Schools and robotics clubs want a small servo-driven humanoid robot for teaching programming and for open days. Pupils must see it walk, crawl, squat, get up after a fall, turn its trunk and head, and pick things up. It should also see and speak. It works indoors on dry, level floors at 10 to 35 °C, and it will fall over often. Teachers repair it with screwdrivers and hex keys. A small kit maker will supply it and can't carry a large first outlay.

The clubs already own the battery packs and the computer board used in their courses, so both must fit. Packs are changed between lessons without tools. At the bench the robot runs from a 12 V supply.

| Target or limit | Value |
|---|---|
| Volume | 40 a year |
| Height, standing straight | about 500 mm, at most 560 mm |
| Mass with pack | at most 2.5 kg |
| Trunk turn | at least 50° each way |
| Thigh lift, legs not spread | at least 90° |
| Knee bend in a squat | at least 110° |
| Load in each hand, arm stretched out | 50 g |
| Standing on one leg | 20 s |
| Walking on one pack | at least 5 min |
| Falls | from standing, on to back or shoulder, hard floor |
| Stop | one switch stops all motion |
| Battery pack | 11.1 V, 1,300 mAh, 75 x 35 x 25 mm, some 37 mm wide, 125 g, XT30 plug |
| Computer | 85 x 56 mm, holes 58 x 49 mm, 5 V; spare USB and network sockets within reach |
| Cost of parts | at most 2,000 euro a robot |

The designer's answer:

**What the movements ask of the joints**

Walking and turning need six axes in each leg: three at the hip, one at the knee, two at the ankle. Each arm gets two at the shoulder, one at the elbow and one in the hand. With the waist and two in the neck, that makes 23.

I size the legs at the 2.5 kg limit and allow 0.5 kg a leg. On one leg, the hip carries the other 2.0 kg, whose centre lies 40 mm to its side: 2.0 × 9.81 × 0.040 = 0.8 N m. In the deepest squat the shins lean 60°, which puts the knees 86 × sin 60° = 74 mm ahead of the ankles. With half the weight over each ankle, a knee needs 12.3 × 0.074 = 0.9 N m. With the trunk held level, 1.5 kg at about 140 mm asks 1.0 N m of each hip pitch axis. The ankle can't be asked for more than tips the foot: 24.5 N × 56 mm = 1.4 N m over the heel, and 1.1 N m over the outer edge.

**Two grades of one servo**

A bus servo of 32 x 50 x 40 mm brings motor, gears, position sensor and driver in one case. The strong grade stalls at 1.8 N m, the standard one at 1.5. I count on a fifth of stall for long holds: 0.36 and 0.30 N m. The leg poses exceed that, so they are limited to 30 s, and the robot sits down when a servo reports 60 °C.

Strong servos everywhere would be simpler to stock. But waist, hip yaw and head pan lift nothing while it stands, head tilt needs about 0.02 N m and the elbow about 0.1. A stretched arm of about 0.22 kg, taken at half its length of 200 mm, with its load at the tip asks at most 0.22 + 0.10 = 0.32 N m of the shoulder. The cost limit therefore puts standard servos on these eleven axes and strong ones on ten.

A bus servo in the hand would add 41 g at 113 mm from the shoulder, another 0.05 N m. A 14 g micro servo does the job: at its steady 0.06 N m it presses with 0.06 / 0.086 = 0.7 N. Two rubber faces with friction of 0.7 need 0.35 N to hold 50 g.

**Crossing axes keep the legs short**

Hip roll and pitch could be stacked, one servo below the other. With the tails toward the knee, tail and nose then add 38.5 + 11.5 = 50 mm at the hip and again at the ankle. With the same thigh and shin that gives about 600 mm, over the limit. So the roll servo sits behind the pitch servo and their axes cross. Two angle plates join the cases.

The price is weight behind the leg, so the foot reaches 56 mm back and 41 mm forward. It lies 23 mm inward and 44 mm outward of the ankle, which leaves 18 mm between the feet with the hips 64 mm apart.

Thigh and shin measure 91 and 86 mm between axes. Standing height adds up to 504 mm.

**Forks held on both sides**

A limb carried by the horn alone would tilt the servo's output shaft. Each fork therefore has one ear on the horn and one on an idler wheel opposite. The hard-anodised aluminium wheel runs dry on an acetal bush with 0.1 mm of play. It floats 0.3 mm each way, which takes up the scatter of a folded fork. Waist and hip yaw have the pelvis plate where an idler would sit, and get an acetal thrust ring round the horn. Shoulder pitch and head pan have neither: there the servo's own output bearing carries arm and head.

The hip fork sets the sheet. At stall the pitch servo loads its front ear with 1.8 / 0.0434 = 41 N, 22 mm from the yaw horn's front screws. There 17.2 mm of width is left: 41 × 22 / (17.2 × 1.5² / 6) = 140 MPa in 1.5 mm sheet, against a yield of 193 for 5052-H32. Sheet of 1 mm would see 315.

Printed nylon is the rival. For the same reserve it needs about 3.1 mm, and is then still only a fifth as stiff. Aluminium sheet, laser-cut and folded at a radius of 1.5 mm, needs no tooling. It asks that holes keep clear of bends and that every flange can be reached by the brake. The foot plate is 2 mm thick, for hard landings on a corner of the heel.

**Covers without moulds**

The covers have rings, bosses and linings that a formed sheet can't give. Moulding would suit them, but with the fingers there are fifteen designs. At an assumed 3,000 euro a mould that is 45,000 / 40 = 1,125 euro a robot in the first year, over half the cost limit. They are printed in PA12 powder, with walls mostly 1 mm thick, and painted.

The thigh cover has a notch at its top front, 36 mm wide and reaching 26.5 mm below the hip axis, so that the thigh lifts 100° without spreading the legs. The shoulder cap's rim is cut back, and the arm swings about 100° before it has to be spread.

**Where a fall goes**

The backpack meets the floor first. Its sills, ribs and beam stand on the spine's wall, and two stays pass the blow on to the shoulder servos. Neither the cover's screws nor the computer lie in that path. For the shoulder, a breastplate ties the yoke's two cheeks into a closed frame. I take a sideways fall as five times the weight, about 120 N, until drop tests say more.

**Power, leads and bought boards**

The pack slides in from behind in a drawer 37.4 mm wide inside, with pinch latches. Pack and bench supply share one XT30 inlet, so they can never be connected together. Walking takes an estimated 9 A: 1.3 / 9 × 60 = 8.7 min for the whole charge. The robot sits down at 9.9 V, before that is spent, but the 5 min asked take only 0.75 Ah, so one pack should be enough.

A power board of our own carries a 20 A fuse, the servo switch, two 5 V converters and seven servo chains. Each chain has a slow 3 A fuse, the rating of its plugs. The rocker switch cuts all servos, while the computer keeps its supply until it has shut down. The model shows the power board bare: its fuses, transistors and converters have still to be placed and their heat worked out. Camera, loudspeaker, amplifier, inertial sensor and bus adapter are bought.

Ready-made leads run from socket to socket without splices. Each is tied on both sides of a joint, with a free loop longer than the longest way between the ties: at the waist 78 mm for 65 and 87 for 73.

**Building and repairing it**

Servos are addressed and centred first. Hip and ankle blocks are built round the roll servo and its fork; the pitch servo slides in last. Legs go under the pelvis, then the open torso, arms and head follow, and all chains are plugged in before chest and backpack close it. The thigh cover comes off forward and bares the knee's plugs. With the drawer out, a key reaches the waist screws, and once the legs' leads are unplugged the torso lifts off whole.

**Check against the brief**

- Volume: met; no piece needs a mould or press tool.
- Height: met, 504 mm.
- Mass: to be weighed; the legs are sized for the full 2.5 kg.
- Trunk turn: met, 60° each way; the head turns 90°. Thigh lift: met, 100°.
- Knee bend: met, 125°, with hip and ankle bending along past 90°. At 125° the roll servos meet.
- 50 g in each hand: the grip suffices; the shoulder's 0.32 N m is just above its steady 0.30, so for long holds shoulder pitch needs the strong servo, which has the same case and holds 0.36. They are then to be tested.
- One leg for 20 s: 0.8 N m is under half of stall at 12 V, but over half of the 1.5 N m left at 9.9 V; heating to be tested.
- Walking time: at most 8.7 min by estimate; to be tested.
- Rooms of 10 to 35 °C: not shown. At 35 °C a servo has only 25 °C left to its 60, so the time limits on poses must be set by tests there.
- Walking, crawling and squatting: the ranges allow them; to be tested. For picking things up from the floor, a balanced pose that reaches it has yet to be found.
- Getting up: to be tested, and the main doubt. The short toe makes the step from all fours to the feet hard. If the weight can't be brought over the foot, the toe must be lengthened.
- Falls: to be tested. The computer's USB sockets have 4.4 mm behind them; a flat fall may use about 2 of it. In a fall on the shoulder, the breastplate's screws and the shoulder servo's output bearing are the weak spots. Both must be calculated for the 120 N; if the bearing can't take it, the shoulder needs a thrust ring too, and its cap a wider opening round the horn.
- Stop: met for every drive, missed for the robot as a whole. There are no brakes, so the robot still slumps, and its folding legs can pinch a hand. Before release the spine needs a fabric loop, clear of the head and the leads behind its neck, by which one hand holds the robot up while the other works the switch. Hung from the backpack's upper screws, it would draw the hand up into those leads, so its anchorage has still to be worked out, and the model doesn't have the loop yet.
- Pack, bench supply and computer: met; the drawer takes packs 37 mm wide, the servos are rated for 12 V, and the computer's standoffs lie 58 x 49 mm apart. The two outer USB sockets and the network jack open through the backpack's right side.
- Seeing and speaking: met, with camera and loudspeaker.
- Repair with hand tools: met, but slow for the power board and battery inlet. Their supply wires are soldered, and the inlet's holder, 13 x 11 mm even endwise, can't pass the yoke's window of 12 x 7 mm. So yoke, power board, wires and inlet are sold as one spare, and to fit it the torso is taken apart down to the spine. Soles, fingertips, battery pad and loudspeaker are glued, so foot plates, fingers, drawer and chest shell are sold with them already on. All this makes the spares dearer.
- Cost: not costed; every part must be priced before release. Folded sheet, printed covers and standard servos on eleven axes serve it; strong ones at shoulder pitch leave nine.

design.py (build123d, millimetres) builds the pieces and their assembly, and ends with product, the parts list, where each made piece names the folder of its shop programs. Its other words: bodies: what moves as one, the first standing still; joins: how the copies of a body hold; joints: a tree, each at 0 in the pose drawn; cables: drawn only; order: each copy with the way it comes from, and how far; show: about six seconds of the product at work; yearly: how many are made in a year; spec: the ratings, loads, sizes and flows of such a product; drives: what moves each axis; tools: tool points with their payload; balances: it walks, flies, swims or balances. Part 1 of 3:

FILE: design.py
"""A 23-axis humanoid, 500 tall: bus servos in folded aluminium forks, under black printed covers, with pincer hands."""
import functools
import math
from collections import defaultdict

from build123d import *


# ---- Sheet and holes
T, BEND = 1.5, 1.5  # sheet thickness, inside radius
ROOT = T + BEND  # where a flange's flat begins, above the underside of its base
M2_TAP, M2_FREE, M25_FREE, M3_FREE = 2.0, 2.4, 2.9, 3.4
PILOT, TAPPING_FREE = 1.7, 2.4  # for 2.2 tapping screws
M2_INSERT, M3_INSERT = 3, 4  # diameter and length of heat-set inserts
CLINCH = 4.2  # shank of clinch nuts and standoffs
WALL = 1.0  # covers
WAFER_D, WAFER_T = 4.5, 0.8  # head of the covers' screws, which lie flush

# ---- Bus servo, 32 x 50 x 40: horn 22 with four M2 on a circle of 16, case holes at 8 pitch in rows 27 apart
CASE, NOSE, TAIL = 16, 11.5, 38.5  # half width; from the axis to each end
FLANGE, PAD, HORN = 17, 19, 20.5  # faces, from the case's middle plane
PAD_HALF, PAD_SPAN = 10.5, (12, 33)
DODGE = PAD_HALF + 0.3  # what lies on a flange keeps this far from its middle
ROW, STATIONS, END_HOLE = 13.5, (14.5, 22.5, 30.5), (8, 36)
NEAR, MIDDLE, FAR = STATIONS
HORN_D, HORN_BOLTS = 22, 8
SADDLE = FLANGE + 0.1  # inner faces of the brackets that slip over a case
SOCKET, PLUG_TOP = (5, 26.5), 10.3  # the two bus sockets, sunk in the rear pad, and the top of a plug in them
BUS_PLUG, GRIP = (10, 4, 5), 0.02  # three poles at 2.5 pitch, keyed; a plug is this much thicker than its socket, whose springs hold it
WAY, RUN, OVER = 4, FLANGE - 1.8, FLANGE + 1  # width of the channel that takes leads across the case; the middle of a lead in it
WHEEL_D, WHEEL_T, WHEEL_BORE, WHEEL_EDGE, COLLAR, COLLAR_T = 21, 3.2, 8, 0.4, 11, 0.8  # idler
BUSH_T, BUSH_BORE, BUSH_EDGE, JOURNAL = 3.2, 3.2, 0.2, WHEEL_BORE - 0.1
FLOAT = HORN - FLANGE - WHEEL_T  # the wheel slides this far each way on its bush, and takes up the scatter of a fork's width
RECESS, RECESS_T = COLLAR + 0.4, HORN - FLANGE - BUSH_T + COLLAR_T + FLOAT
THRUST_D, THRUST_BORE, THRUST_T, THRUST_EDGE = 30, HORN_D + 0.4, HORN - FLANGE - 0.05, 0.3  # ring round the horns of waist and hip yaw
THRUST_STEP = 9.2  # half width of the ring's step, whose corners stand against the end of the pad
EAR, EAR_TIP, NOTCH = 11, 3.5, 7.5  # a fork's ear: half width, length past the axis, notch
SPIGOT = NOTCH - 0.2  # on the horn; it centres a bracket by its notch or middle hole
FORK = HORN + T
FOOT_GAP, FOOT_BOLT = 2.5, (7, 6)  # servo foot: room for its clinch nuts, and their places
FOOT_REACH = TAIL + FOOT_GAP + T

# ---- Legs
HIP_X, YAW_Y, HIP_DROP = 32, 4, 28.5
THIGH, SHIN, ANKLE = 91, 86, 33
CARRIER = CASE + 1.9  # inner face of the carrier of the front idler
FRONT_EAR, REAR_EAR = CARRIER + T + HORN - FLANGE, HORN - T  # inner faces of the hip and ankle forks
ROLL_Y = 2 * HORN  # the roll servo's middle, behind the pitch axis
ACCESS = 4.5  # holes in a front ear, which pass the rear one's screws on their driver
LEG_HALF, LEG_CORNER, LEG_BACK, RING_FACE = 23.6, 5, 14.5, 27
HIP_RING, KNEE_RING = (16.5, 11.5), (21, 15)  # outer and inner radius
THIGH_FRONT = ((-24.5, 0), (-28.8, -28), (-30, -56), (-29, -90))
SHIN_FRONT = ((-20.5, 14.5), (-25, 0), (-28, -22), (-29.6, -50), (-28.5, -72), (-24, -95))
HIP_NOTCH = (18, -26.5)
THIGH_TOP = ((-36, -23), (-18.5, -18, 3), (-16.5, -2))  # the corners beside the notch pass under the pelvis' flap
THIGH_SCREWS, THIGH_LININGS = ((-5.5, -40.5), (5.5, -40.5)), ((-46, 5), (-67.5, -64.5))
BRACE_Y, BRACE_Z, BRACE_HALF = 3.5, -34.5, 9
SHIN_SCREWS, SHIN_LININGS = ((-6, BRACE_Z + 4), (-6, BRACE_Z - 4)), ((-24, -21), (-84, -60))  # the upper screw holds the brace, the lower the cover too
SOLE, FOOT_T, FOOT_TOP = 2, 2, 8  # the plate bears a landing of twice the robot's weight on one corner of the heel
FOOT_IN, FOOT_OUT, TOE, HEEL, WELL = 23, 44, 41, 56, 15.5
FOOT_BLEND, FOOT_EDGE, INSTEP = 4.5, 1, (11, 3.5, 9)  # round of toe and heel, and of the sides; half width, height and length of the ramp before the fork
FOOT_BOLTS = ((0, -13), (0, 10))
FOOT_SCREWS = [(x, y) for x in (7 - FOOT_IN, FOOT_OUT - 7) for y in (7 - TOE, HEEL - 7)]

# ---- Pelvis, from the waist axis and the top of its plate
PELVIS_HALF, PELVIS_FRONT, PELVIS_BACK, PELVIS_DEPTH, FLAP = 50, 18, 41.5, 30, 47
PELVIS_SCREWS = [(s * x, y) for s in (1, -1) for x, y in ((HIP_X + ROW, MIDDLE), (HIP_X + END_HOLE[0], END_HOLE[1]))]
PELVIS_WAY, PELVIS_BLEND = (CASE, TAIL + 0.8), 1.8  # the legs' leads lie in open notches of the plate's rear edge here

# ---- Torso, from the waist horn
SHOULDER_X, SHOULDER_Y, SHOULDER_Z = 56, -8, 75
NECK_Y, NECK_Z, NECK = -2, 110.5, 18
PAN_Z = NECK_Z - HORN
BACK = NECK_Y + FOOT_REACH  # front face of the spine's wall
DECK = SHOULDER_Z - TAIL - 2 - T  # underside of the yoke
YOKE_SIDE, YOKE_BOLT = SHOULDER_X - HORN + FLANGE, (27, 9)
CHEEK = CASE + 2.8  # the edges of the yoke's cheeks are folded in here
BREAST_Y, BREAST_BAND, BREAST_BOLTS = SHOULDER_Y - CHEEK - T, (5, SHOULDER_Z - DECK - MIDDLE + 3), ((44.5, 9.8), (44.5, 17.7))  # heights from the deck
SPINE_SIDE, SPINE_WING, SPINE_HALF, CHEST_SEAT = 41, 50, 52, 2.8
CHEST_SCREWS, PACK_SCREW, PACK_LUG, LUG_T = ((-8, 10.5), (22, 10.5)), (BACK + 10.5, 90.5), (44.5, 23.5), 2.5
STAY_AT, STAY_D, STAY = (38, 73), 7, BACK - SHOULDER_Y - CASE - 0.2  # from the spine's wall to the shoulder servos
BATTERY, BATTERY_FRONT, TRAY_FLOOR = (35, 75, 25), -36, 2.2
DRAWER, DRAWER_H, SLIDE = BATTERY[0] / 2 + 1.2, 15, 0.3  # half width inside, for packs up to 37 wide; height; play in the tray
LATCH_ROOT, LATCH_T, BARB, PINCH = 20, 1.6, 0.8, 11  # the drawer's latches, and how far their tabs stand out behind
BAY, BAY_TOP = DRAWER + WALL + LATCH_T + 0.2, 31.5  # half width and top of the drawer's window
FOAM, FOAM_FITTED, GROMMET_AT = 3, 2, (30.5, -11.5)
DRAWER_Z, DRAWER_FRONT = T + TRAY_FLOOR, BATTERY_FRONT - FOAM_FITTED - WALL
BATTERY_Z = DRAWER_Z + WALL
TRAY_POSTS = [(x, y) for x in (-23.5, 23.5) for y in (-20.8, -2)]
SWITCH_AT, INLET_AT, SWITCH_CUT = (32, 15.6), (-31, 14), (13, 19.2)
XT30, XT30_NOSE, XT30_CUPS = (10.2, 5.2, 11), (9, 4, 5), 2.5
HOLDER_SCREWS = ((0, -7), (0, 7))  # under and over the inlet
STANDOFF, BOARD_T, BOARD_CORNER, BOARD_HOLE = 5, 1.6, 1.5, 2.7
POWER_BOARD, POWER_T, POWER_Y, POWER_HOLES = (93, 27), 2, 23, [(x, y) for x in (-38.5, 38.5) for y in (-10, 10)]  # thick, for the push on its plugs
SUPPLY_AT, PIGTAIL_PITCH, PIGTAIL_HOLE = (-30, 24.5), 6, 2.15  # the board's pigtail to the inlet, and opposite it the plug of the switch, hang through the deck
COMPUTER, COMPUTER_AT, COMPUTER_HOLES = (85, 56), (-4.5, 60), [(x, y) for x in (-39, 19) for y in (-24.5, 24.5)]  # holes 58 x 49; seen from behind
MOUTHS, HEADER_AT = COMPUTER[0] / 2 + 2, (-10, 24.5)  # its sockets open toward the robot's right; its 40-pin header
USB_STACKS, USB_PORTS = (-19, -1), (4, 12)  # its USB-A sockets: across its board, and above it
NETWORK_AT, NETWORK = 17.75, (21, 16, 13.5)  # its RJ45 jack
USB_PLUG, USB_TAIL = (15, 7.5, 12), 4  # body of an angle USB-A plug, and its strain relief
MODULE_X, MODULE_Z, MODULE_HOLES = 21, 25, ((0, -13), (0, 13))
AMPLIFIER_Z, AMPLIFIER_HOLES = 8.5, ((-6.3, 5), (6.3, 5))
SENSOR_Y, SENSOR_HOLES = -10, ((-8, 0), (8, 0))
CHEST = ((-25, 29, -38), (-21, 36, -47), (-13, 43, -55), (4, 50, -63), (29, 56.5, -68.5), (51, 59, -69),  # height, half width, front
         (69, 56, -65), (84, 53, -57), (96, 50.5, -47), (104.5, 44.5, -35), (109.3, 33, -22))
FLANK, ARMPIT = ((38.5, -31), (57, 41), (57, 120)), SHOULDER_Z - 26  # the chest's flat sides, and their top under the shoulder fork
BELLY = ((-30, 32, -38), (-13, 44.5, -56.5), (4, 44.5, -60.5), (29, 47, -63), (51, 48, -62.5), (69, 47, -58))
ARCH, ARCH_AT = 150, (0, -194.5, -32)  # the sphere that scoops the arch over the belly
BADGE = Plane((0, -60.3, 78.5), x_dir=(1, 0, 0), z_dir=(0, -math.cos(math.radians(30)), math.sin(math.radians(30))))
SPEAKER_SEAT = 4
PACK_HALF, PACK = 54, ((69, BAY_TOP), (69, 75), (58, 97), (-7, 104))
PACK_WALL, PACK_BLEND = 1.5, 1
PACK_RIB, SILL_Z, BEAM_Z, BEAM_DEPTH = 2, 28.5, 68.1, 14  # they take a backward fall past the computer to the spine
VENTS, VENT_PITCH, VENT_Z, SERVICE_PORT = 6, 9, 48, (38, 42)
CAP, CAP_X, CAP_ROOT = (30, 31.5, 35), 65, 44  # half axes, centre, inner end
CAP_PLATE = 3
CAP_RIM = ((58.5, -6), (61.4, 21.5, 8), (78.5, 35.5))

# ---- Arms
CRANK, CRANK_ANGLE = (22, 11), 45  # the shoulder fork: out and down to the roll axis
LINK_DROP = TAIL + BEND + T
ELBOW_Y, UPPER_ARM, FOREARM = (NOSE - TAIL) / 2, LINK_DROP + BEND + CASE, 22.5
WRIST_Y, WRIST_ANGLE, ELBOW_RING_Y = 10, 35, -5.5  # the forearm fork leans back from the elbow
WRIST_SCREWS = [(x, y) for x in (-12, 12) for y in (-5, 5)]
PALM_WAY = ((-16, -5), (13.8, 18.3))  # x and y of the palm's openings, which pass the servo's plug of 8 x 3
ARM_HALF, ARM_BLEND, ARM_CREASES = 21.5, 2, (5.2, -32)  # the arm's cover bends in over the servo's nose, and out to the elbow's ring
PALM, CLAW_X, CLAW_Z, CLAW_HALF, CLAW_WALL, HUB = 30, 21, 43, 20.5, 2, 13.5
INNER_BACK = ((-19, -PALM), (-21, -49), (-18, -83), (-11, -108), (-2, -128), (6, -139))
INNER_EDGE = ((9, -137), (4, -121), (0, -103), (-1.5, -83), (-1, -67), (2, -53))
INNER_HOLES = ((-9.5, -63, 11), (-9, -79, 8), (-7.5, -93, 6), (-4.5, -107, 4.5), (-0.5, -119, 3), (3.5, -129, 2))
OUTER_BACK = ((3, 13), (17, 3), (29.5, -17), (35, -40), (34.5, -58), (26, -77), (8, -93))
OUTER_EDGE = ((19, -62), (19, -30), (-2, -13))
MICRO_LUGS, MICRO_TOP, MICRO_BOLTS = (-19.2, 8.6), 15, ((0, -4.5), (0, 4.5))  # micro servo 23 x 12, lug holes 28 apart
MICRO_SEAT, BULKHEAD = MICRO_TOP - CLAW_HALF + CLAW_WALL, 7.5
FINGER_BORE, FINGER_RECESS = JOURNAL + 0.4, 0.3  # for the bush
FINGERTIP, FINGERTIP_SEAT, FINGER_BLEND = (15, 4, 1), 0.5, 1.4  # the rubber tips are half sunk in the gripping edges

# ---- Head, from the tilt axis
HEAD, HEAD_Z, HEAD_FLAT, EAR_Z, EYE_Z = 33, 27.5, 30, 25, 21
ANTENNA = ((21, 18, 26), (20.5, 55, 45))
ANTENNA_SUNK = 5  # its cone begins this far inside the ball, so that the wall is whole all round the root
CAMERA_Y, CAMERA_HOLES, CRADLE = -20.3, ((-8.5, 0), (8.5, 0)), (17, 30)

# ---- The pose: left, right
WAIST, PAN, TILT = 24, -12, 4
YAW, ROLL, PITCH, LEFT_KNEE = (15, 10.5), (9.5, 7.5), (10, 11), 16.5
SWING, SPREAD, ELBOW, CLAW_OPEN = (-26.5, -28.5), (25, 25.5), (17, 19.5), 12.5


def cos(a):
    return math.cos(math.radians(a))


def sin(a):
    return math.sin(math.radians(a))


LEG = (THIGH * cos(PITCH[0]) + SHIN * cos(LEFT_KNEE - PITCH[0])) * cos(ROLL[0])
KNEE = (LEFT_KNEE, PITCH[1] + math.degrees(math.acos((LEG / cos(ROLL[1]) - THIGH * cos(PITCH[1])) / SHIN)))
PLATE_DROP = T + FLANGE + HORN  # from the top of the pelvis plate to the yaw horns
PELVIS_Z = ANKLE + LEG + HIP_DROP + PLATE_DROP


# ======== Sketch helpers

def off(at, turn, along, across=0):
    """The point that lies along and across from another, in the direction turn."""
    return at[0] + along * cos(turn) - across * sin(turn), at[1] + along * sin(turn) + across * cos(turn)


def both(half):
    """A whole outline from its right half."""
    return [*half, *((-x, *rest) for x, *rest in reversed(half) if x)]


def drilled(spots, d):
    return [(x, y, d) for x, y in spots]


def bolts(at=(0, 0), first=45, count=4):
    """Places on a horn's bolt circle."""
    return [off(at, first + 90 * k, HORN_BOLTS) for k in range(count)]


def horn_holes(at=(0, 0), first=45):
    return [*drilled(bolts(at, first), M2_FREE), (*at, NOTCH)]


def outline(corners, holes=(), slots=(), windows=()):
    """A flat shape. Corners are x, y and perhaps a radius; holes x, y, d; slots x, y, length, width, angle; windows x, y, width, height, radius."""
    with BuildSketch() as shape:
        Polygon(*[c[:2] for c in corners], align=None)
        for x, y, radius in (c for c in corners if len(c) > 2):
            fillet(shape.vertices().sort_by_distance((x, y, 0))[0], radius)
        for x, y, d in holes:
            with Locations((x, y)):
                Circle(d / 2, mode=Mode.SUBTRACT)
        for x, y, length, width, turn in slots:
            with Locations((x, y)):
                SlotOverall(length, width, rotation=turn, mode=Mode.SUBTRACT)
        for x, y, width, height, radius in windows:
            with Locations((x, y)):
                RectangleRounded(width, height, radius, mode=Mode.SUBTRACT)
    return shape.sketch


def curved(curve, *corners):
    """A shape with one flowing side, closed through the corners."""
    with BuildSketch() as shape:
        with BuildLine():
            Spline(*curve)
            Polyline(curve[-1], *corners, curve[0])
        make_face()
    return shape.sketch


def beside(curve, gap):
    """Points of the curve that runs gap to the left of a flowing one."""
    edge = Edge.make_spline([Vector(p) for p in curve])
    return [tuple(edge @ (k / 8) + Vector(0, 0, gap).cross(edge % (k / 8)))[:2] for k in range(9)]


def frame(at=(0, 0, 0), z=(0, 0, 1), x=None):
    return Plane(at, x_dir=x, z_dir=z).location


def across(shape, half):
    """A solid from a side view (y, z), half to each side."""
    return Solid.extrude((Plane.YZ.offset(-half) * shape).face(), (2 * half, 0, 0))


def through(shape, half):
    """A solid from a front view (x, z), half to the front and the back."""
    return Solid.extrude((Plane.XZ.offset(half) * shape).face(), (0, 2 * half, 0))


def rod(at, way, d, length):
    return Solid.make_cylinder(d / 2, length, Plane(at, z_dir=way))


def block(xs, ys, zs):
    return Solid.make_box(xs[1] - xs[0], ys[1] - ys[0], zs[1] - zs[0], Plane((xs[0], ys[0], zs[0])))


def turned(corners, place=Location()):
    """A solid of revolution from its half section (radius, height), about the z axis of place."""
    return place * Solid.revolve((Plane.XZ * outline(corners)).face(), 360, Axis.Z)


def flange(axis, at, shape, *spans, side=1, on=Location()):
    """A flange with its bends, for a base that lies on z = 0. Its inner face stands at x or y = at, upward or downward (side);
    shape is drawn along the edge and in z; the bends run over the spans."""
    out = math.copysign(1, at)
    with BuildSketch() as quarter:
        with Locations((at - out * BEND, ROOT if side > 0 else -BEND)):
            Circle(ROOT)
            Circle(BEND, mode=Mode.SUBTRACT)
            Rectangle(ROOT, ROOT, align=(Align.MIN if out > 0 else Align.MAX, Align.MAX if side > 0 else Align.MIN), mode=Mode.INTERSECT)
    if axis == "x":
        parts = [Solid.extrude((Plane.YZ.offset(at) * shape).face(), (out * T, 0, 0))]
        parts += [Solid.extrude((Plane.XZ.offset(-a) * quarter.sketch).face(), (0, b - a, 0)) for a, b in spans]
    else:
        parts = [Solid.extrude((Plane.XZ.offset(-at) * shape).face(), (0, out * T, 0))]
        parts += [Solid.extrude((Plane.YZ.offset(a) * quarter.sketch).face(), (b - a, 0, 0)) for a, b in spans]
    return [on * p for p in parts]


def notch(at, turn):
    """The open slot in an ear that points in the direction turn."""
    return *off(at, turn, 4), 8 + NOTCH, NOTCH, turn


def ear(height, holes=(), slots=()):
    """A fork's ear with three screws, notched to slide over the idler's screw."""
    return outline(both([(EAR, ROOT), (EAR, height + EAR_TIP, 2)]), [*drilled(bolts((0, height), 180, 3), M2_FREE), *holes], [notch((0, height), 90), *slots])


def cranked_ear(axis, angle):
    """An ear that leans over by angle, to an axis beside its base."""
    turn = 90 + angle
    upper, lower = off(axis, turn, EAR_TIP, -EAR), off(axis, turn, EAR_TIP, EAR)
    knee = [(s, p[1] - (s - p[0]) / math.tan(math.radians(angle))) for s, p in ((EAR, upper), (-EAR, lower))]
    return outline([(-EAR, ROOT), (EAR, ROOT), (*knee[0], 3), (*upper, 2), (*lower, 2), knee[1]], drilled(bolts(axis, turn + 90, 3), M2_FREE), [notch(axis, turn)])


def round_ear(height):
    return outline(both([(EAR, ROOT), (EAR, height + EAR, 10)]), horn_holes((0, height)))


def prongs(holes, pad_end, half=CASE - 2.5):
    """A cheek on a servo's flange: two prongs beside its pad, with screws at these heights."""
    top = max(holes) + 3
    return outline(both([(half, ROOT), *([(CASE, ROOT + 2.5)] if half < CASE else []), (CASE, top, 1.5), (DODGE, top, 1.5), (DODGE, pad_end - 0.5, 0.5)]),
                   [(s * ROW, h, M2_FREE) for s in (1, -1) for h in holes])


# ======== Folded aluminium

def make_hip_fork():
    with BuildPart() as fork:
        extrude(outline(both([(EAR, BEND - FRONT_EAR), (EAR, REAR_EAR - BEND)]), horn_holes((0, YAW_Y))), amount=T)
        add(flange("y", -FRONT_EAR, ear(HIP_DROP, drilled(bolts((0, HIP_DROP), 225, 2), ACCESS)), (-EAR, EAR)))
        add(flange("y", REAR_EAR, round_ear(HIP_DROP), (-EAR, EAR)))
    return fork.part


def make_ankle_fork():
    height = ANKLE - SOLE - FOOT_T
    front = outline(both([(EAR, ROOT), (EAR, 8), (14, 11, 2), (14, height + 11.5, 2)]), [*horn_holes((0, height), 0), *drilled(bolts((0, height)), ACCESS)])
    with BuildPart() as fork:
        extrude(outline(both([(EAR, BEND - FRONT_EAR), (EAR, REAR_EAR - BEND)]), drilled(FOOT_BOLTS, CLINCH)), amount=T)
        add(flange("y", -FRONT_EAR, front, (-EAR, EAR)))
        add(flange("y", REAR_EAR, round_ear(height), (-EAR, EAR)))
    return fork.part


def make_pairing_plate():
    """Joins the pitch servo's flange to the roll servo's."""
    half, edge, tab, top = FAR - MIDDLE + 3.5, HORN_D / 2 + 0.1, ROLL_Y - FLANGE - T, FLANGE + T - DODGE
    with BuildPart() as plate:
        extrude(outline([(edge, -half, 1.5), (tab - BEND, -half), (tab - BEND, half), (edge, half, 1.5)],
                        [(ROW, h - MIDDLE, M2_FREE) for h in (NEAR, FAR)], [(15.5, 0, 8, 4, 90)]), amount=T)
        add(flange("x", tab, outline(both([(half, ROOT), (half, top, 1)]), [(h - MIDDLE, FLANGE + T - ROW, M2_FREE) for h in (NEAR, FAR)]), (-half, half)))
    return plate.part


def make_idler_carrier():
    """Reaches round the front of a pitch servo, and carries the roll axis' idler."""
    low, high, top = -NEAR - 3.5, -7, CARRIER + T - DODGE
    cheek = outline([(high, ROOT), (high, top, 1), (-MIDDLE - 3, top, 1), (-MIDDLE - 3, ROOT, 1)], [(-h, CARRIER + T - ROW, M2_FREE) for h in (NEAR, MIDDLE)])
    with BuildPart() as carrier:
        extrude(outline(both([(SADDLE - BEND, low), (SADDLE - BEND, high), (12, high), (6, 7, 5)]), [(0, 0, CLINCH)]), amount=T)
        for s in (1, -1):
            add(flange("x", s * SADDLE, cheek, (low, high)))
    return carrier.part


def make_thigh_fork():
    height = THIGH - FOOT_REACH
    arm = ear(height, [(y, height + z, CLINCH) for y, z in THIGH_SCREWS], [(0, 24.5, 19, 7, 90)])
    with BuildPart() as fork:
        extrude(outline(both([(HORN - BEND, -EAR), (HORN - BEND, EAR)]), [(s * FOOT_BOLT[0], -s * FOOT_BOLT[1], M3_FREE) for s in (1, -1)]), amount=T)
        for s in (1, -1):
            add(flange("x", s * HORN, arm, (-EAR, EAR)))
    return fork.part


def make_servo_foot():
    """Holds a servo by its tail: at the knees and the neck."""
    with BuildPart() as foot:
        extrude(outline(both([(SADDLE - BEND, -CASE), (SADDLE - BEND, CASE)]), [(s * FOOT_BOLT[0], s * FOOT_BOLT[1], CLINCH) for s in (1, -1)],
                        [(s * 5.5, -s * 8, 12, 8, 0) for s in (1, -1)]), amount=T)
        for s in (1, -1):
            add(flange("x", s * SADDLE, prongs([FOOT_REACH - FAR], FOOT_REACH - PAD_SPAN[1], CASE), (-CASE, CASE)))
    return foot.part


def make_shin_plate():
    holes = [*drilled([*bolts((0, 0), 180, 3), *bolts((0, -SHIN), 0, 3)], M2_FREE), *drilled(SHIN_SCREWS, M25_FREE)]
    with BuildPart() as plate:
        extrude(outline(both([(EAR, -SHIN - EAR_TIP, 2), (EAR, EAR_TIP, 2)]), holes,
                        [notch((0, 0), 90), notch((0, -SHIN), 270), (0, -59, 26, 9, 90), (2, -28, 26, 6, 90)]), amount=T)
    return plate.part


def make_shin_brace():
    inner = HORN - T
    tab = outline(both([(BRACE_HALF, ROOT), (BRACE_HALF, 14.5, 2)]), [(z - BRACE_Z, BRACE_Y - y, CLINCH) for y, z in SHIN_SCREWS])
    with BuildPart() as brace:
        extrude(outline(both([(inner - BEND, -BRACE_HALF), (inner - BEND, BRACE_HALF)]), windows=[(0, 0, 23, 6, 1)]), amount=T)
        for s in (1, -1):
            add(flange("x", s * inner, tab, (-BRACE_HALF, BRACE_HALF)))
    return brace.part


def footprint(inset, radius, holes=(), windows=()):
    return outline([(inset - FOOT_IN, inset - TOE, radius), (FOOT_OUT - inset, inset - TOE, radius), (FOOT_OUT - inset, HEEL - inset, radius), (inset - FOOT_IN, HEEL - inset, radius)],
                   holes, windows=windows)


FOOT_WINDOWS, SOLE_WINDOW = [(28, -14, 18, 30, 6), (28, 32, 16, 24, 6), (1, 41, 24, 18, 6)], (11, 7.5, 48, 73, 6)  # the plate's windows keep away from the fork's ends, where it bends most


def make_foot_plate():
    with BuildPart() as plate:
        extrude(footprint(WALL + 0.4, 2, [*drilled(FOOT_BOLTS, M3_FREE), *drilled(FOOT_SCREWS, M2_FREE)], FOOT_WINDOWS), amount=FOOT_T)
    return plate.part


def make_sole():
    with BuildPart() as sole:
        extrude(footprint(WALL + 0.4, 2, drilled(FOOT_SCREWS, 5.5), [SOLE_WINDOW]), amount=SOLE)
    return sole.part


def make_pelvis_plate():
    lip, side = -NOSE - BEND, HIP_X + CASE + 0.2
    holes = [(x + s * ROW, y) for x in (-HIP_X, 0, HIP_X) for s in (1, -1) for y in (NEAR, FAR)] + PELVIS_SCREWS
    pads = [(x, sum(PAD_SPAN) / 2, 2 * DODGE, 2 * DODGE, 0.8) for x in (-HIP_X, 0, HIP_X)]
    with BuildPart() as plate:
        extrude(outline(both([(22, -NOSE), (22, 2.5 - NOSE, 1), (side, 2.5 - NOSE, 6), (side, TAIL + 0.5, 4)]),
                        [*drilled(holes, M2_FREE), *((x, 0, 10) for x in (-HIP_X, HIP_X))], [(*at, 11, 5, 0) for at in both([PELVIS_WAY])], pads), amount=T)
        add(flange("y", lip, outline(both([(22, -BEND), (22, -8, 2)])), (-22, 22), side=-1))
    return plate.part


WALL_FRAME = frame((0, BACK, 0), (0, 1, 0), (-1, 0, 0))  # the spine's wall, seen from behind


def make_spine():
    """The torso's floor on the waist horn, and its back wall."""
    side, wing, low, high, lug = SPINE_SIDE - BEND, SPINE_WING - BEND, PACK_SCREW[1] - 5, PACK_SCREW[1] + 5, PACK_LUG[0] + 5
    slits = [(*off((s * GROMMET_AT[0], GROMMET_AT[1]), s * 28 - 90, 7), 14, 4, s * 28 - 90) for s in (1, -1)]  # the leads are laid in from the edge, and the split grommets put round them
    floor = outline(both([(27, -26, 3), (side - 2.5, -19), (side - 2.5, -16), (side, -16), (side, 30), (side - 2.5, 30, 1), (side - 2.5, BACK - BEND), (BAY, BACK - BEND), (BAY, BACK - 5, 1)]),
                    [*horn_holes(), *drilled(TRAY_POSTS, TAPPING_FREE), *drilled(both([GROMMET_AT]), RUBBER_GROMMET_HOLE)], [*slits, *((s * 29, 15, 18, 9, 90) for s in (1, -1))], [(0, 23, 28, 12, 3)])
    holes = [*((s * YOKE_BOLT[0], DECK + YOKE_BOLT[1], M3_FREE) for s in (1, -1)), *((-s * FOOT_BOLT[1], PAN_Z + s * FOOT_BOLT[0], M3_FREE) for s in (1, -1)),
             *((-COMPUTER_AT[0] - x, COMPUTER_AT[1] + y, CLINCH) for x, y in COMPUTER_HOLES), *drilled(both([PACK_LUG]), CLINCH), *drilled(both([STAY_AT]), TAPPING_FREE),
             *((INLET_AT[0] + x, INLET_AT[1] + z, TAPPING_FREE) for x, z in HOLDER_SCREWS)]
    notches = [(-SPINE_HALF, COMPUTER_AT[1] + y, 18, 6, 0) for y in USB_STACKS]  # for the leads of the two USB plugs
    wall = outline(both([(BAY, BAY_TOP, 1), (BAY, ROOT), (side - 2.5, ROOT), (side - 2.5, ROOT + 1), (42.5, ROOT + 3), (42.5, 14, 2), (lug, 19, 3), (lug, 25.5), (SPINE_HALF, SILL_Z, 1),
                         (SPINE_HALF, STAY_AT[1], 2), (wing, STAY_AT[1] + 4), (wing, high), (44, high, 1), (38, 90, 3), (18, 90, 2), (18, PAN_Z + 12, 4)]),
                   holes, notches, [(*SWITCH_AT, *SWITCH_CUT, 0.3), (*INLET_AT, XT30[0] + 1.4, XT30[1] + 1.4, 0.5), *((s * 18, 60, 26, 24, 5) for s in (1, -1))])
    with BuildPart() as spine:
        extrude(floor, amount=T)
        add(flange("y", BACK, wall, (2.5 - side, -BAY), (BAY, side - 2.5)))
        for s in (1, -1):
            add(flange("x", s * SPINE_SIDE, outline([(-16, ROOT), (30, ROOT), (30, 15.5, 3), (-16, 15.5, 3)], drilled(CHEST_SCREWS, CLINCH)), (-16, 30)))
            add(flange("x", s * SPINE_WING, outline([(low, ROOT), (high, ROOT), (high, 15.5, 4), (low, 15.5, 4)], [(PACK_SCREW[1], PACK_SCREW[0] - BACK, CLINCH)]), (low, high), on=WALL_FRAME))
    return spine.part


def make_yoke():
    """Carries the shoulder servos, the power board and the sensor; the front lips of its cheeks take the breastplate, and its rear corners back the spine's wall."""
    side, rear, (x, h) = YOKE_SIDE - BEND, BACK - T, YOKE_BOLT
    half, rise, (low, top) = CHEEK - BEND, SHOULDER_Z - DECK, BREAST_BAND
    a, b = SHOULDER_Y - half, SHOULDER_Y + half
    holes = [*drilled(TRAY_POSTS, TAPPING_FREE), *((u, POWER_Y + v, CLINCH) for u, v in POWER_HOLES), *((u, SENSOR_Y + v, CLINCH) for u, v in SENSOR_HOLES)]
    deck = outline(both([(side, a), (side, b), (43, b, 2), (43, BACK - 0.1, 1), (x + 8.5, BACK - 0.1), (x + 8.5, rear - 3), (x + 6.5, rear - 3), (x + 6.5, rear - BEND), (x - 6.5, rear - BEND), (x - 6.5, rear - 4.5, 1)]),
                   holes, windows=[(0, 19, 32, 20, 4), *((*at, XT30[0] + 2, XT30[1] + 2, 1) for at in both([SUPPLY_AT]))])
    cheek = outline(both([(half, ROOT), (half, top), (DODGE, top, 1.5), (DODGE, rise - PAD_SPAN[1] - 0.5, 0.5)]), [(s * ROW, rise - v, M2_FREE) for s in (1, -1) for v in (MIDDLE, FAR)])
    front_lip = outline([(low, ROOT), (top, ROOT), (top, 14.5, 2), (low, 14.5, 2)], [(v, YOKE_SIDE + T - u, CLINCH) for u, v in BREAST_BOLTS])
    rear_lip = outline([(low, ROOT), (top, ROOT), (top, 7, 1.5), (low, 7, 1.5)])
    with BuildPart() as yoke:
        extrude(deck, amount=T)
        for s in (1, -1):
            add(flange("x", s * YOKE_SIDE, Pos(SHOULDER_Y, 0) * cheek, (a, b)))
            for e, lip in ((s, front_lip), (-s, rear_lip)):
                add(flange("x", e * CHEEK, lip, (low, top), on=frame((s * (YOKE_SIDE + T), SHOULDER_Y, 0), (-s, 0, 0), (0, -s, 0))))
            add(flange("y", rear, Pos(s * x, 0) * outline(both([(6.5, ROOT), (6.5, h + 6, 3)]), [(0, h, CLINCH)]), (s * x - 6.5, s * x + 6.5)))
    return yoke.part


def make_breastplate():
    """Ties the yoke's cheeks into a closed frame, which takes a fall on the shoulder; it carries the small boards."""
    (low, top), end, post = BREAST_BAND, BREAST_BOLTS[0][0] + 4.5, MODULE_Z + MODULE_HOLES[1][1] + 5
    holes = [*drilled(both(BREAST_BOLTS), M25_FREE), *((s * MODULE_X, MODULE_Z + v, CLINCH) for s in (1, -1) for _, v in MODULE_HOLES),
             *((u, AMPLIFIER_Z + v, CLINCH) for u, v in AMPLIFIER_HOLES)]
    with BuildPart() as plate:
        extrude(outline(both([(end, low, 2), (end, top, 2), (MODULE_X + 5, top, 3), (MODULE_X + 5, post, 3), (MODULE_X - 5, post, 3), (MODULE_X - 5, top, 3)]), holes), amount=T)
    return plate.part


def plain_fork(arm, holes):
    with BuildPart() as fork:
        extrude(outline(both([(HORN - BEND, -EAR), (HORN - BEND, EAR)]), holes), amount=T)
        for s in (1, -1):
            add(flange("x", s * HORN, arm, (-EAR, EAR)))
    return fork.part


def make_neck_fork():
    return plain_fork(ear(NECK), horn_holes())


def make_forearm_fork():
    return plain_fork(cranked_ear((-WRIST_Y, FOREARM), WRIST_ANGLE), drilled(WRIST_SCREWS, TAPPING_FREE))


def make_shoulder_fork():
    """Its ears are cranked down and outward. Its holes lie square, as the horn's do: with the arm hanging, the servo is in the middle of its 300 degrees."""
    return plain_fork(cranked_ear((-CRANK[1], CRANK[0]), CRANK_ANGLE), horn_holes(first=0))


def make_arm_link():
    """Holds the roll servo above it, and the elbow servo crosswise below."""
    edge, half, row = SADDLE - BEND, CASE - 2.5, -BEND - CASE + ROW
    nose, tail = ELBOW_Y + NEAR - 3.5, ELBOW_Y + FAR + 3
    flag = outline([(-half, -BEND), (tail, -BEND, 1.5), (tail, row - 2.7, 1.5), (nose, row - 2.7), (nose - 4, row - 2.2), (-half, row - 2.2, 1)],
                   [(ELBOW_Y + h, row, M2_FREE) for h in (NEAR, FAR)])
    with BuildPart() as link:
        extrude(outline(both([(half, -edge), (edge, -half), (edge, half), (half, edge)]), [(0, 0, 18)]), amount=T)
        for s in (1, -1):
            add(flange("y", s * SADDLE, prongs([LINK_DROP - FAR], LINK_DROP - PAD_SPAN[1]), (-half, half)))
            add(flange("x", s * SADDLE, flag, (-half, half), side=-1))
    return link.part


def make_wrist_channel():
    """Clocks the inner finger under the forearm fork."""
    inner, low = EAR + 0.5, FOREARM + T + 0.5 - PALM
    with BuildPart() as channel:
        extrude(outline(both([(HORN, BEND - inner), (HORN, inner - BEND)]), drilled(WRIST_SCREWS, TAPPING_FREE)), amount=T)
        for s in (1, -1):
            add(flange("y", s * inner, outline(both([(HORN, -BEND), (HORN, low, 1.5)])), (-HORN, HORN), side=-1))
    return channel.part


# ======== Turned

def make_idler_wheel():
    bore, recess, rim, step = WHEEL_BORE / 2, RECESS / 2, WHEEL_D / 2, WHEEL_T - RECESS_T
    with BuildPart() as wheel:
        add(turned([(bore, 0), (rim, 0), (rim, WHEEL_T - WHEEL_EDGE), (rim - WHEEL_EDGE, WHEEL_T), (recess, WHEEL_T), (recess, step), (bore + BUSH_EDGE, step), (bore, step - BUSH_EDGE)]))
        with Locations((0, 0, WHEEL_T)):
            with PolarLocations(HORN_BOLTS, 4):
                Hole(M2_TAP / 2)
    return wheel.part


def make_idler_bush():
    neck = BUSH_T - COLLAR_T
    with BuildPart() as bush:
        add(turned([(BUSH_BORE / 2, 0), (JOURNAL / 2 - BUSH_EDGE, 0), (JOURNAL / 2, BUSH_EDGE), (JOURNAL / 2, neck), (COLLAR / 2, neck), (COLLAR / 2, BUSH_T), (BUSH_BORE / 2, BUSH_T)]))
    return bush.part


def make_thrust_ring():
    """Lies on the case round a horn that has no idler opposite, and takes the tilt off the output shaft; its step fits over the pad, which keys it."""
    bore, rim = THRUST_BORE / 2, THRUST_D / 2
    with BuildPart() as washer:
        add(turned([(bore + THRUST_EDGE, 0), (rim, 0), (rim, THRUST_T), (bore, THRUST_T), (bore, THRUST_EDGE)]))
        add(block((-THRUST_STEP, THRUST_STEP), (-rim, 0), (0, PAD - FLANGE)), mode=Mode.SUBTRACT)
    return washer.part


# ======== Printed covers

def ring(size, place, foot=LEG_HALF - WALL, face=RING_FACE, solid=False):
    """A cover's raised ring round an axis."""
    outer, inner = size
    hollow = [(inner + WALL, foot), (inner + WALL + 0.3, face - WALL - 0.2), (outer - 2.3, face - WALL - 0.2), (outer - 1.3, foot + 1.4), (outer - 1.3, foot)]
    return turned([(inner, foot), *([] if solid else hollow), (outer, foot), (outer, foot + 1.8), (outer - 1.4, face, 1), (inner + 0.6, face, 0.8), (inner, face - 2)], place)


def trough(front, wall=0.0):
    """The body of a leg cover, or with wall the room inside it."""
    curve = beside(front, wall)
    body = across(curved(curve, (40 + wall, curve[-1][1]), (40 + wall, curve[0][1])), LEG_HALF - wall)
    return body.fillet(LEG_CORNER - wall, body.edges().filter_by(GeomType.BSPLINE))


def side_pads(spots, pad, face):
    """Pads inside both sides of a cover, and the counterbored screw holes through them."""
    add([rod((s * pad, y, z), (s, 0, 0), 8, face - pad - 0.3) for s in (1, -1) for y, z in spots])
    add([rod((s * (face - WAFER_T), y, z), (s, 0, 0), WAFER_D + 0.6, 2) for s in (1, -1) for y, z in spots], mode=Mode.SUBTRACT)
    add([rod((-face - 1, y, z), (1, 0, 0), M25_FREE, 2 * face + 2) for y, z in spots], mode=Mode.SUBTRACT)


def linings(bands, front=-40):
    """Between these heights a leg cover's sides are thicker: they lie on the metal and stand before its edge, and pass knocks to it."""
    return [block(sorted((s * x, s * 30)), (front, y), band) for s in (1, -1) for band in bands for x, y in ((HORN + 0.4, -EAR - 0.3), (FORK, 40))]


FOLD = LEG_BACK / math.tan(math.radians(24))  # the sides are cut back this far from the knee, and clear each other as it folds


def make_thigh_cover():
    side = outline([*THIGH_TOP, (LEG_BACK, -2), (LEG_BACK, FOLD - THIGH), (0, -THIGH), (-36, -THIGH)], [(0, -THIGH, 2 * KNEE_RING[0] + 2)])
    front = outline(both([(*HIP_NOTCH, 9), (HIP_NOTCH[0] + 1, -8, 3), (21.5, -4), (21.5, 2), (26, 2), (26, 19 - THIGH), (18, 8 - THIGH, 8)]))
    with BuildPart() as cover:
        add(trough(THIGH_FRONT))
        add(trough(THIGH_FRONT, WALL).cut(*linings(THIGH_LININGS, -18.5)), mode=Mode.SUBTRACT)  # the front corners stay free for the knee's lead
        add(across(side, 30), mode=Mode.INTERSECT)
        add(through(front, 50), mode=Mode.INTERSECT)
        add(rod((-30, 0, -THIGH), (1, 0, 0), 52, 60) & block((-31, 31), (-40, -15), (-THIGH, 13.5 - THIGH)), mode=Mode.SUBTRACT)  # room for the shin's knee cap
        add(rod((-30, 0, 0), (1, 0, 0), 2 * HIP_RING[0] - 2, 60), mode=Mode.SUBTRACT)
        add([ring(HIP_RING, frame(z=(s, 0, 0))) for s in (1, -1)])
        add(block((-LEG_HALF - 0.3, LEG_HALF + 0.3), (0, 20), (-HORN_BOLTS - 2.4, 2.4)), mode=Mode.SUBTRACT)  # it slides off forward over the hip's screws, and bares the knee's plugs
        add(block((-30, 30), (0, 20), (-THIGH, KNEE_RING[0] + 0.5 - THIGH)), mode=Mode.SUBTRACT)  # and over the knee's rings
        side_pads(THIGH_SCREWS, FORK, LEG_HALF)
    return cover.part


def make_shin_cover():
    side = outline([(-36, 10), (0, 10), (0, 0), (LEG_BACK, -FOLD), (LEG_BACK, -SHIN), (0, -SHIN - 6), (-19, -SHIN - 6, 5), (-36, 22 - SHIN)])
    with BuildPart() as cover:
        add(trough(SHIN_FRONT))
        add(trough(SHIN_FRONT, WALL).cut(*linings(SHIN_LININGS)), mode=Mode.SUBTRACT)
        add(across(side, 30), mode=Mode.INTERSECT)
        add(through(outline(both([(19.5, -SHIN - 20), (19.5, 16 - SHIN, 4)])), 50), mode=Mode.SUBTRACT)  # room for the ankle fork
        for size, z in ((KNEE_RING, 0), (HIP_RING, -SHIN)):
            add(rod((-30, 0, z), (1, 0, 0), 2 * size[0] - 2, 60), mode=Mode.SUBTRACT)
            add([ring(size, frame((0, 0, z), (s, 0, 0))) for s in (1, -1)])
        side_pads(SHIN_SCREWS[1:], FORK, LEG_HALF)
        add(rod((-30, *SHIN_SCREWS[0]), (1, 0, 0), WAFER_D + 0.8, 60), mode=Mode.SUBTRACT)
    return cover.part


@functools.cache
def make_left_foot_cover():
    plate, (half, high, long) = SOLE + FOOT_T, INSTEP
    well = [(WELL, -FRONT_EAR - 2.5, 2), (WELL, HORN + 1.5, 2)]
    side = outline([(-TOE, SOLE), (HEEL, SOLE), (HEEL, FOOT_TOP, FOOT_BLEND), (-TOE, FOOT_TOP, FOOT_BLEND)])
    ramp = outline([(well[0][1] - long, FOOT_TOP), (well[0][1], FOOT_TOP), (well[0][1], FOOT_TOP + high), (well[0][1] - 3, FOOT_TOP + high, 2)])
    with BuildPart() as cover:
        add(Pos((FOOT_OUT - FOOT_IN) / 2, 0, 0) * across(side, (FOOT_OUT + FOOT_IN) / 2))
        fillet([edge for face in cover.faces().filter_by(Axis.X) for edge in face.edges() if edge.center().Z > SOLE], FOOT_EDGE)
        extrude(Pos(0, 0, FOOT_TOP) * outline(both([(x + 2.5, y + math.copysign(2.5, y), 4) for x, y, _ in well])), amount=2)  # collar round the fork
        fillet(cover.edges().group_by(Axis.Z)[-1], 1.5)
        add(across(ramp, half))
        extrude(Pos(0, 0, SOLE) * footprint(WALL, 2.3), amount=FOOT_T, mode=Mode.SUBTRACT)
        extrude(Pos(0, 0, plate) * outline([(1.5 - FOOT_IN, 3.5 - TOE, 2), (FOOT_OUT - 1.5, 3.5 - TOE, 2), (FOOT_OUT - 1.5, HEEL - 3.5, 2), (1.5 - FOOT_IN, HEEL - 3.5, 2)], drilled(FOOT_SCREWS, 7.5)),
                amount=FOOT_TOP - WALL - plate, mode=Mode.SUBTRACT)
        extrude(outline(both(well)), amount=FOOT_TOP + high, mode=Mode.SUBTRACT)
        extrude(outline(both([(WELL + 3.5, -14, 3), (WELL + 3.5, 14, 3)])), amount=FOOT_TOP + 3, mode=Mode.SUBTRACT)  # the shin's rings dip in here as the ankle rolls
        add([rod((x, y, plate), (0, 0, 1), M2_INSERT, M2_INSERT + 0.1) for x, y in FOOT_SCREWS], mode=Mode.SUBTRACT)
    return cover.part


def make_right_foot_cover():
    with BuildPart() as cover:
        add(mirror(make_left_foot_cover(), Plane.YZ, mode=Mode.PRIVATE))
    return cover.part


def pelvis_plan(inset):
    half, front = PELVIS_HALF - inset, inset - PELVIS_FRONT
    with BuildSketch() as plan:
        with BuildLine():
            for s in (1, -1):  # two arcs meet in the crease down its front
                ThreePointArc((0, front - 0.6), (s * half / 2, front + 1.4), (s * half, front + 5))
            Polyline((half, front + 5), (half, PELVIS_BACK + 0.5 - inset), (-half, PELVIS_BACK + 0.5 - inset), (-half, front + 5))
        make_face()
        fillet([v for v in plan.vertices() if abs(v.X) > 1], 6 - inset)
    return plan.sketch


def make_pelvis_cover():
    front = outline(both([(9, -FLAP, 8), (18, -PELVIS_DEPTH, 6), (60, -PELVIS_DEPTH), (60, 5)]))
    with BuildPart() as cover:
        extrude(Pos(0, 0, WALL) * pelvis_plan(0), amount=-FLAP - 2)
        fillet(cover.edges().group_by(Axis.Z)[-1], PELVIS_BLEND)
        extrude(pelvis_plan(WALL), amount=-FLAP - 2, mode=Mode.SUBTRACT)
        extrude((pelvis_plan(WALL / 2) - pelvis_plan(2 * WALL)) & outline(both([(28, -30), (28, 0)])), amount=-FLAP - 2, dir=(0, 0, 1))  # the flap is twice as thick
        add(through(front, 60), mode=Mode.INTERSECT)
        add(block((-60, 60), (0, 60), (-60, -PELVIS_DEPTH)), mode=Mode.SUBTRACT)  # the flap is in front only
        back = PELVIS_BACK + 0.5 - WALL
        extrude(outline(both([(10, -NOSE - 0.5), (CASE + 0.5, -5), (CASE + 0.5, 7), (HIP_X + DODGE, 7, 3), (HIP_X + DODGE, PAD_SPAN[1] + 0.3), (HIP_X + 4, PAD_SPAN[1] + 0.3), (HIP_X + 4, back)])),
                amount=WALL, mode=Mode.SUBTRACT)  # round the waist servo, and over the yaw servos' sockets
        add([rod((s * (HIP_X + ROW), y, 0), (0, 0, 1), 5.6, WALL) for s in (1, -1) for y in (NEAR, FAR)], mode=Mode.SUBTRACT)
        add([rod((x, y, 0), (0, 0, 1), TAPPING_FREE, WALL) for x, y in PELVIS_SCREWS], mode=Mode.SUBTRACT)
    return cover.part


def breast(rows, inset=0.0, full=3.0, back=60):
    """A body through level sections (height, half width, front): full and round in front, straight behind the shoulders."""
    sections, middle = [], 42
    for z, half, front in rows:
        half, depth = half - inset * half / 50, (SHOULDER_Y - front) * (1 - inset / 58)
        points = [Vector(half * math.copysign(abs(cos(a)) ** (2 / full), cos(a)), SHOULDER_Y - depth * sin(a) ** (2 / full), middle + (z - middle) * (1 - inset / 66))
                  for a in (8, 25, 45, 65, 82, 98, 115, 135, 155, 172)]
        right, left = Vector(half, SHOULDER_Y, points[0].Z), Vector(-half, SHOULDER_Y, points[0].Z)
        rear = Vector(0, back + inset - SHOULDER_Y, 0)
        curve = Edge.make_spline([right, *points, left], [Vector(0, -depth / 3.2, 0), Vector(0, depth / 3.2, 0)], parameters=list(range(12)), scale=False)
        sections.append(Wire([curve, Edge.make_line(left, left + rear), Edge.make_line(left + rear, right + rear), Edge.make_line(right + rear, right)]))
    return Solid.make_loft(sections)


def dome(grow=0.0):
    """The shoulder cap's ellipsoid, about the shoulder axis."""
    ball = Solid.make_sphere(1, Plane.YZ.rotated((180, 0, 0)), -90, 90)
    return Pos(CAP_X, 0, 0) * ball.transform_geometry(Matrix([[CAP[0] + grow, 0, 0, 0], [0, CAP[1] + grow, 0, 0], [0, 0, CAP[2] + grow, 0]]))

def make_chest_shell():
    side = outline([(-80, -30), (-24, -30), (-24, -24), (0, -14, 30), (24, -5), (BACK + T, -2, 3), (BACK + T, 29.5, 3), (26, 29.5, 6), (8, ARMPIT, 6), (SHOULDER_Y, ARMPIT), (SHOULDER_Y, 120), (-80, 120)])
    seat, flanks = SPINE_SIDE + T, lambda inset: through(outline(both([(x - inset, z) for x, z in FLANK])), 90)
    with BuildPart() as shell:
        add(breast(CHEST) & flanks(0))
        add(Pos(ARCH_AT) * Solid.make_sphere(ARCH, Plane.XY.rotated((0, 0, -90))) - breast(BELLY), mode=Mode.SUBTRACT)
        room = (breast(CHEST, WALL + 0.1) & flanks(WALL)) - (Pos(ARCH_AT) * Solid.make_sphere(ARCH + WALL + 0.1, Plane.XY.rotated((0, 0, -90))) - breast(BELLY, WALL + 0.1))
        room = room.cut(*[rod((s * seat, y, z), (s, 0, 0), 8.5, 15) for s in (1, -1) for y, z in CHEST_SCREWS], BADGE * rod((0, 0, -SPEAKER_SEAT), (0, 0, 1), 23, 10))
        add(room, mode=Mode.SUBTRACT)
        add(across(side, 60), mode=Mode.INTERSECT)
        add(turned([(8.3, -2), (12.5, -2), (12, 1.8, 1.4), (9, 1.8, 1.2)], BADGE.location))  # the ring, with the speaker behind it
        add(turned([(0, -0.4), (8.5, -0.4), (8.5, 0.3), (0, 3)], BADGE.location), mode=Mode.SUBTRACT)
        add(turned([(0, -1), (6.2, -1), (5.8, 1, 0.8), (0, 1.2)], BADGE.location))
        add([BADGE * rod((0, 0, -SPEAKER_SEAT - 1), (0, 0, 1), 16.8, SPEAKER_SEAT - 0.8), *(BADGE * rod((*off((0, 0), a, 7.3), -3), (0, 0, 1), 1.5, 4) for a in range(0, 360, 30))], mode=Mode.SUBTRACT)
        extrude(Pos(0, 0, 92) * outline(both([(0, -37.5, 2), (22, -24, 10), (24, 0)])), amount=30, mode=Mode.SUBTRACT)  # neckline
        for s in (1, -1):
            arm_hole = outline([(-29, 90), (-29, ARMPIT, 12), (0, ARMPIT), (0, 110), (-12, 110)])
            add(Pos(s * (CAP_ROOT + 14.6), 0, 0) * across(arm_hole, 15), mode=Mode.SUBTRACT)
            add(Pos(0, SHOULDER_Y, SHOULDER_Z) * Rot(0, 0, 90 - s * 90) * (dome(0.4) & block((CAP_ROOT - 0.4, 60), (-40, 40), (-20, 40))), mode=Mode.SUBTRACT)
            add([rod((s * (seat + CHEST_SEAT), y, z), (s, 0, 0), WAFER_D + 0.6, 10) for y, z in CHEST_SCREWS], mode=Mode.SUBTRACT)
        add([rod((-60, y, z), (1, 0, 0), M25_FREE, 120) for y, z in CHEST_SCREWS], mode=Mode.SUBTRACT)
    return shell.part


def make_backpack():
    """The robot falls on it. Two sills, a beam's legs and the roof's ribs stand on the spine's wall, so that the blow passes neither screws nor computer."""
    (back, low), knee, ridge, (front, top) = PACK
    inner, panel, wall, board = PACK_HALF - PACK_WALL, back - PACK_WALL, BACK + T, BACK + STANDOFF + BOARD_T
    room = outline([(panel, low - 1), (panel, knee[1]), (ridge[0] - 0.9, ridge[1] - 0.9), (front - 1, top - 0.9), (front - 1, low - 1)])
    cheek = curved([(52, low - 1), (44, 44), (42.3, 58), (45, 74), (50, 83)], (44, 94), (front - 1, top - 3.5), (front - 1, low - 1))
    rib = [(front, top - 0.5), (front, top - 2), (front + 12, top - 5.6), (wall, ridge[1] - 1.8)]
    sill = outline([(wall, SILL_Z), (panel, low), (panel, low + PACK_RIB), (wall, SILL_Z + PACK_RIB + 0.5)])
    left, right, (x, z) = COMPUTER[0] / 2 - COMPUTER_AT[0] + 1, -MOUTHS - COMPUTER_AT[0] - 1, PACK_LUG
    beam = outline([(inner, wall), (inner, panel), (-inner, panel), (-inner, wall), (right, wall), (right, back - BEAM_DEPTH, 1), (left, back - BEAM_DEPTH, 3), (left, wall)])
    with BuildPart() as pack:
        add(across(outline([(back, low), (*knee, 2 * PACK_BLEND), (*ridge, 2 * PACK_BLEND), (front, top), (front, low)]), PACK_HALF))
        fillet([edge for face in pack.faces().filter_by(Axis.X) for edge in face.edges() if edge.center().Z > low and edge.center().Y > front], PACK_BLEND)
        add([across(room, inner), across(cheek, 60)], mode=Mode.SUBTRACT)  # the sides stay open for the arms, the plugs and the fuse
        extrude(outline(both([(19.5, front - 1), (19.5, 47, 6)])), amount=120, mode=Mode.SUBTRACT)  # round the neck servo
        for s in (1, -1):
            extrude(outline([(s * (CAP_ROOT - 0.5), front - 1), (s * (CAP_ROOT - 0.5), 13, 4), (s * 60, 18), (s * 60, front - 1)]), amount=120, mode=Mode.SUBTRACT)
        side_pads([PACK_SCREW], SPINE_WING + T, PACK_HALF)
        for s in (1, -1):  # ribs under the roof, the outer with a nose on the wall; sills beside the battery's way, with lugs for the lower screws
            add(Pos(s * 22, 0, 0) * across(outline([*rib, (ridge[0], ridge[1] - 4), (ridge[0] - 0.5, ridge[1] - 0.5)]), 0.9))
            add(Pos(s * (CAP_ROOT - 2), 0, 0) * across(outline([*rib, (wall, ridge[1] - 8), (ridge[0] + 3.5, ridge[1] - 8), (ridge[0] - 0.5, ridge[1] - 0.5)]), 0.9))
            add(Pos(s * (PACK_HALF + BAY + 1) / 2, 0, 0) * across(sill, (PACK_HALF - BAY - 1) / 2))
            add(Pos(s * x, wall + LUG_T / 2, 0) * through(outline(both([(4, z - 4, 3.5), (4, SILL_Z + 1)]), [(0, z, M25_FREE)]), LUG_T / 2))
        add(block((-BAY - 1, BAY + 1), (back - BEAM_DEPTH / 2, panel), (low, low + PACK_RIB)))  # a lip joins the sills
        extrude(Pos(0, 0, BEAM_Z) * beam, amount=PACK_RIB / 2, both=True)  # between the USB sockets and the network jack
        add(block((left, inner), (wall, panel), (BEAM_Z - 2.5, BEAM_Z + 2.5)))  # its left leg is narrow, and so thicker
        with BuildSketch(Plane.XZ.offset(-back - 1)):
            with Locations((0, VENT_Z)):
                with GridLocations(VENT_PITCH, 0, VENTS, 1):
                    SlotOverall(13, 2.5, rotation=90)
            with Locations(SERVICE_PORT):  # the computer's lamps show through it
                RectangleRounded(11, 8, 1.5)
        extrude(amount=4, mode=Mode.SUBTRACT)
        with BuildSketch(Plane.YZ.offset(-inner)):  # the right cheek passes the plugs of two USB-A sockets, 15.5 x 8, and an RJ45 in its boot
            with Locations([(board + USB_PORTS[1], COMPUTER_AT[1] + y) for y in USB_STACKS]):
                RectangleRounded(10, 16, 1)
            with Locations((board + NETWORK[2] + 1, COMPUTER_AT[1] + NETWORK_AT)):
                RectangleRounded(24, 15, 1, align=(Align.MAX, Align.CENTER))
        extrude(amount=-2, mode=Mode.SUBTRACT)
    return pack.part


def make_back_stay():
    """Stands between the spine's wall and a shoulder servo, and takes a backward fall on to the yoke."""
    with BuildPart() as stay:
        Cylinder(STAY_D / 2, STAY, align=(Align.CENTER, Align.CENTER, Align.MAX))
        Hole(PILOT / 2, 10)
    return stay.part


def make_shoulder_cap():
    low = -NEAR - 3.2
    with BuildPart() as cap:
        add(dome())
        add(dome(-WALL) - block((YOKE_SIDE, YOKE_SIDE + CAP_PLATE), (-40, 40), (-40, 40)), mode=Mode.SUBTRACT)  # leaves a bulkhead that lies on the servo
        add(through(outline([(CAP_ROOT, -10), (YOKE_SIDE, low), (YOKE_SIDE + 3, low), *CAP_RIM, (CAP_ROOT, 37)]), 40), mode=Mode.INTERSECT)
        add(across(outline(both([(DODGE + 0.1, -25), (DODGE + 0.1, -9), (HORN_D / 2 + 0.7, -6), (HORN_D / 2 + 0.7, 11.8, 11)])), YOKE_SIDE + CAP_PLATE + 0.5), mode=Mode.SUBTRACT)
        add([rod((YOKE_SIDE + T, s * ROW, -NEAR), (1, 0, 0), 4.4, T + 0.2) for s in (1, -1)], mode=Mode.SUBTRACT)
        add([rod((0, s * ROW, -NEAR), (1, 0, 0), M2_FREE, 60) for s in (1, -1)], mode=Mode.SUBTRACT)
    return cap.part


@functools.cache
def make_left_arm_cover():
    skin, low, inside, back = CASE + 0.3 + WALL, -39.5, FORK + 1.9, 26
    axis = frame((0, ELBOW_RING_Y, -UPPER_ARM), (1, 0, 0))
    (top, crease), ring_top = ARM_CREASES, KNEE_RING[0] - UPPER_ARM
    side = outline([(-ARM_HALF, -12.5), (-19.5, -12.5), (-19.5, top), (19.5, top), (19.5, -12.5), (ARM_HALF, -12.5), (ARM_HALF, -22), (back, low), (-ARM_HALF, low)])
    room = outline([(WALL - ARM_HALF, 10), (ARM_HALF - WALL, 10), (ARM_HALF - WALL, -22.1), (back - WALL + 0.2, low - 1), (WALL - ARM_HALF, low - 1)])
    plans = [outline([(1 - CASE - inset, inset - ARM_HALF), (skin - inset, inset - ARM_HALF, ARM_BLEND - inset), (skin - inset, ARM_HALF - 0.65 * inset, ARM_BLEND - inset),
                      (5 - 0.4 * inset, back + 1 - inset), (1 - CASE - inset, back + 1 - inset)]) for inset in (0, WALL)]  # the rear corner is cut off in a facet
    body, hollow = (across(view, 30) & Solid.extrude((Pos(0, 0, -50) * plan).face(), (0, 0, 60)) for view, plan in zip((side, room), plans))
    lip = outline([(skin, top), (skin - 6, top + 6), (skin - 6.7, top + 5.3), (skin - WALL, top - 0.4), (skin - WALL, top - 1), (skin, top - 1)])
    with BuildPart() as cover:
        with BuildSketch(Plane.YZ.offset(skin - 0.5)):  # the shoulder that leads to the ring
            Polygon(*both([(ARM_HALF - ARM_BLEND, low), (ARM_HALF - ARM_BLEND, crease)]), align=None)
        with BuildSketch(Plane.YZ.offset(inside + 1.6)):
            Polygon(*[(ELBOW_RING_Y + y, z) for y, z in both([(7, low), (7, ring_top - 0.1)])], align=None)
        loft()
        add([body - hollow, through(lip, 19.5)])
        add(through(outline([(-CASE, -22), (-2, -12), (-CASE, -12)]), 30), mode=Mode.SUBTRACT)  # these corners pass the shoulder cap
        bib = outline([(-CASE + 1, -35), (-18, -41), (-18, -45.5, 1.5), (20, -45.5, 1.5), (20, -41), (skin, -34), (0, -34)])
        add(Pos(0, WALL / 2 - ARM_HALF, 0) * through(bib, WALL / 2))
        flare = turned([(KNEE_RING[1] + 0.3, skin - 0.5), (25, skin - 0.5), (KNEE_RING[0] - 0.3, inside + 1.6), (KNEE_RING[1] + 0.3, inside + 1.6)], axis)
        add(flare.cut(block((0, inside), (-40, 40), (-100, low)), block((0, inside), (-40, -ARM_HALF), (-100, 0))))
        gusset = turned([(KNEE_RING[1] + 0.5, HORN), (KNEE_RING[0] - 0.5, HORN), (KNEE_RING[0] - 0.5, inside + 1), (KNEE_RING[1] + 0.5, inside + 1)], axis)
        add(gusset & block((0, 30), (-ARM_HALF, 40), (EAR + 1.5 - UPPER_ARM, 0)))  # behind the ring, above the fork's sweep
        add(ring(KNEE_RING, axis, inside, inside + 4.6, solid=True))  # it stands free, and takes the elbow's knocks
        for s in (1, -1):
            add(block((DODGE, skin - 0.7), sorted((s * FLANGE, s * (ARM_HALF - 0.7))), (-NEAR - 3, -NEAR + 2)))
        add(rod((ROW, -30, -NEAR), (0, 1, 0), M2_FREE, 60), mode=Mode.SUBTRACT)
    return cover.part


def make_right_arm_cover():
    with BuildPart() as cover:
        add(mirror(make_left_arm_cover(), Plane.YZ, mode=Mode.PRIVATE))
    return cover.part


def blended(profile):
    """A finger's body from its side view, with the edges of its back rounded."""
    body = through(profile, CLAW_HALF)
    back = body.edges().filter_by(GeomType.BSPLINE).group_by(SortBy.LENGTH)[-1]
    return body.fillet(FINGER_BLEND, back)
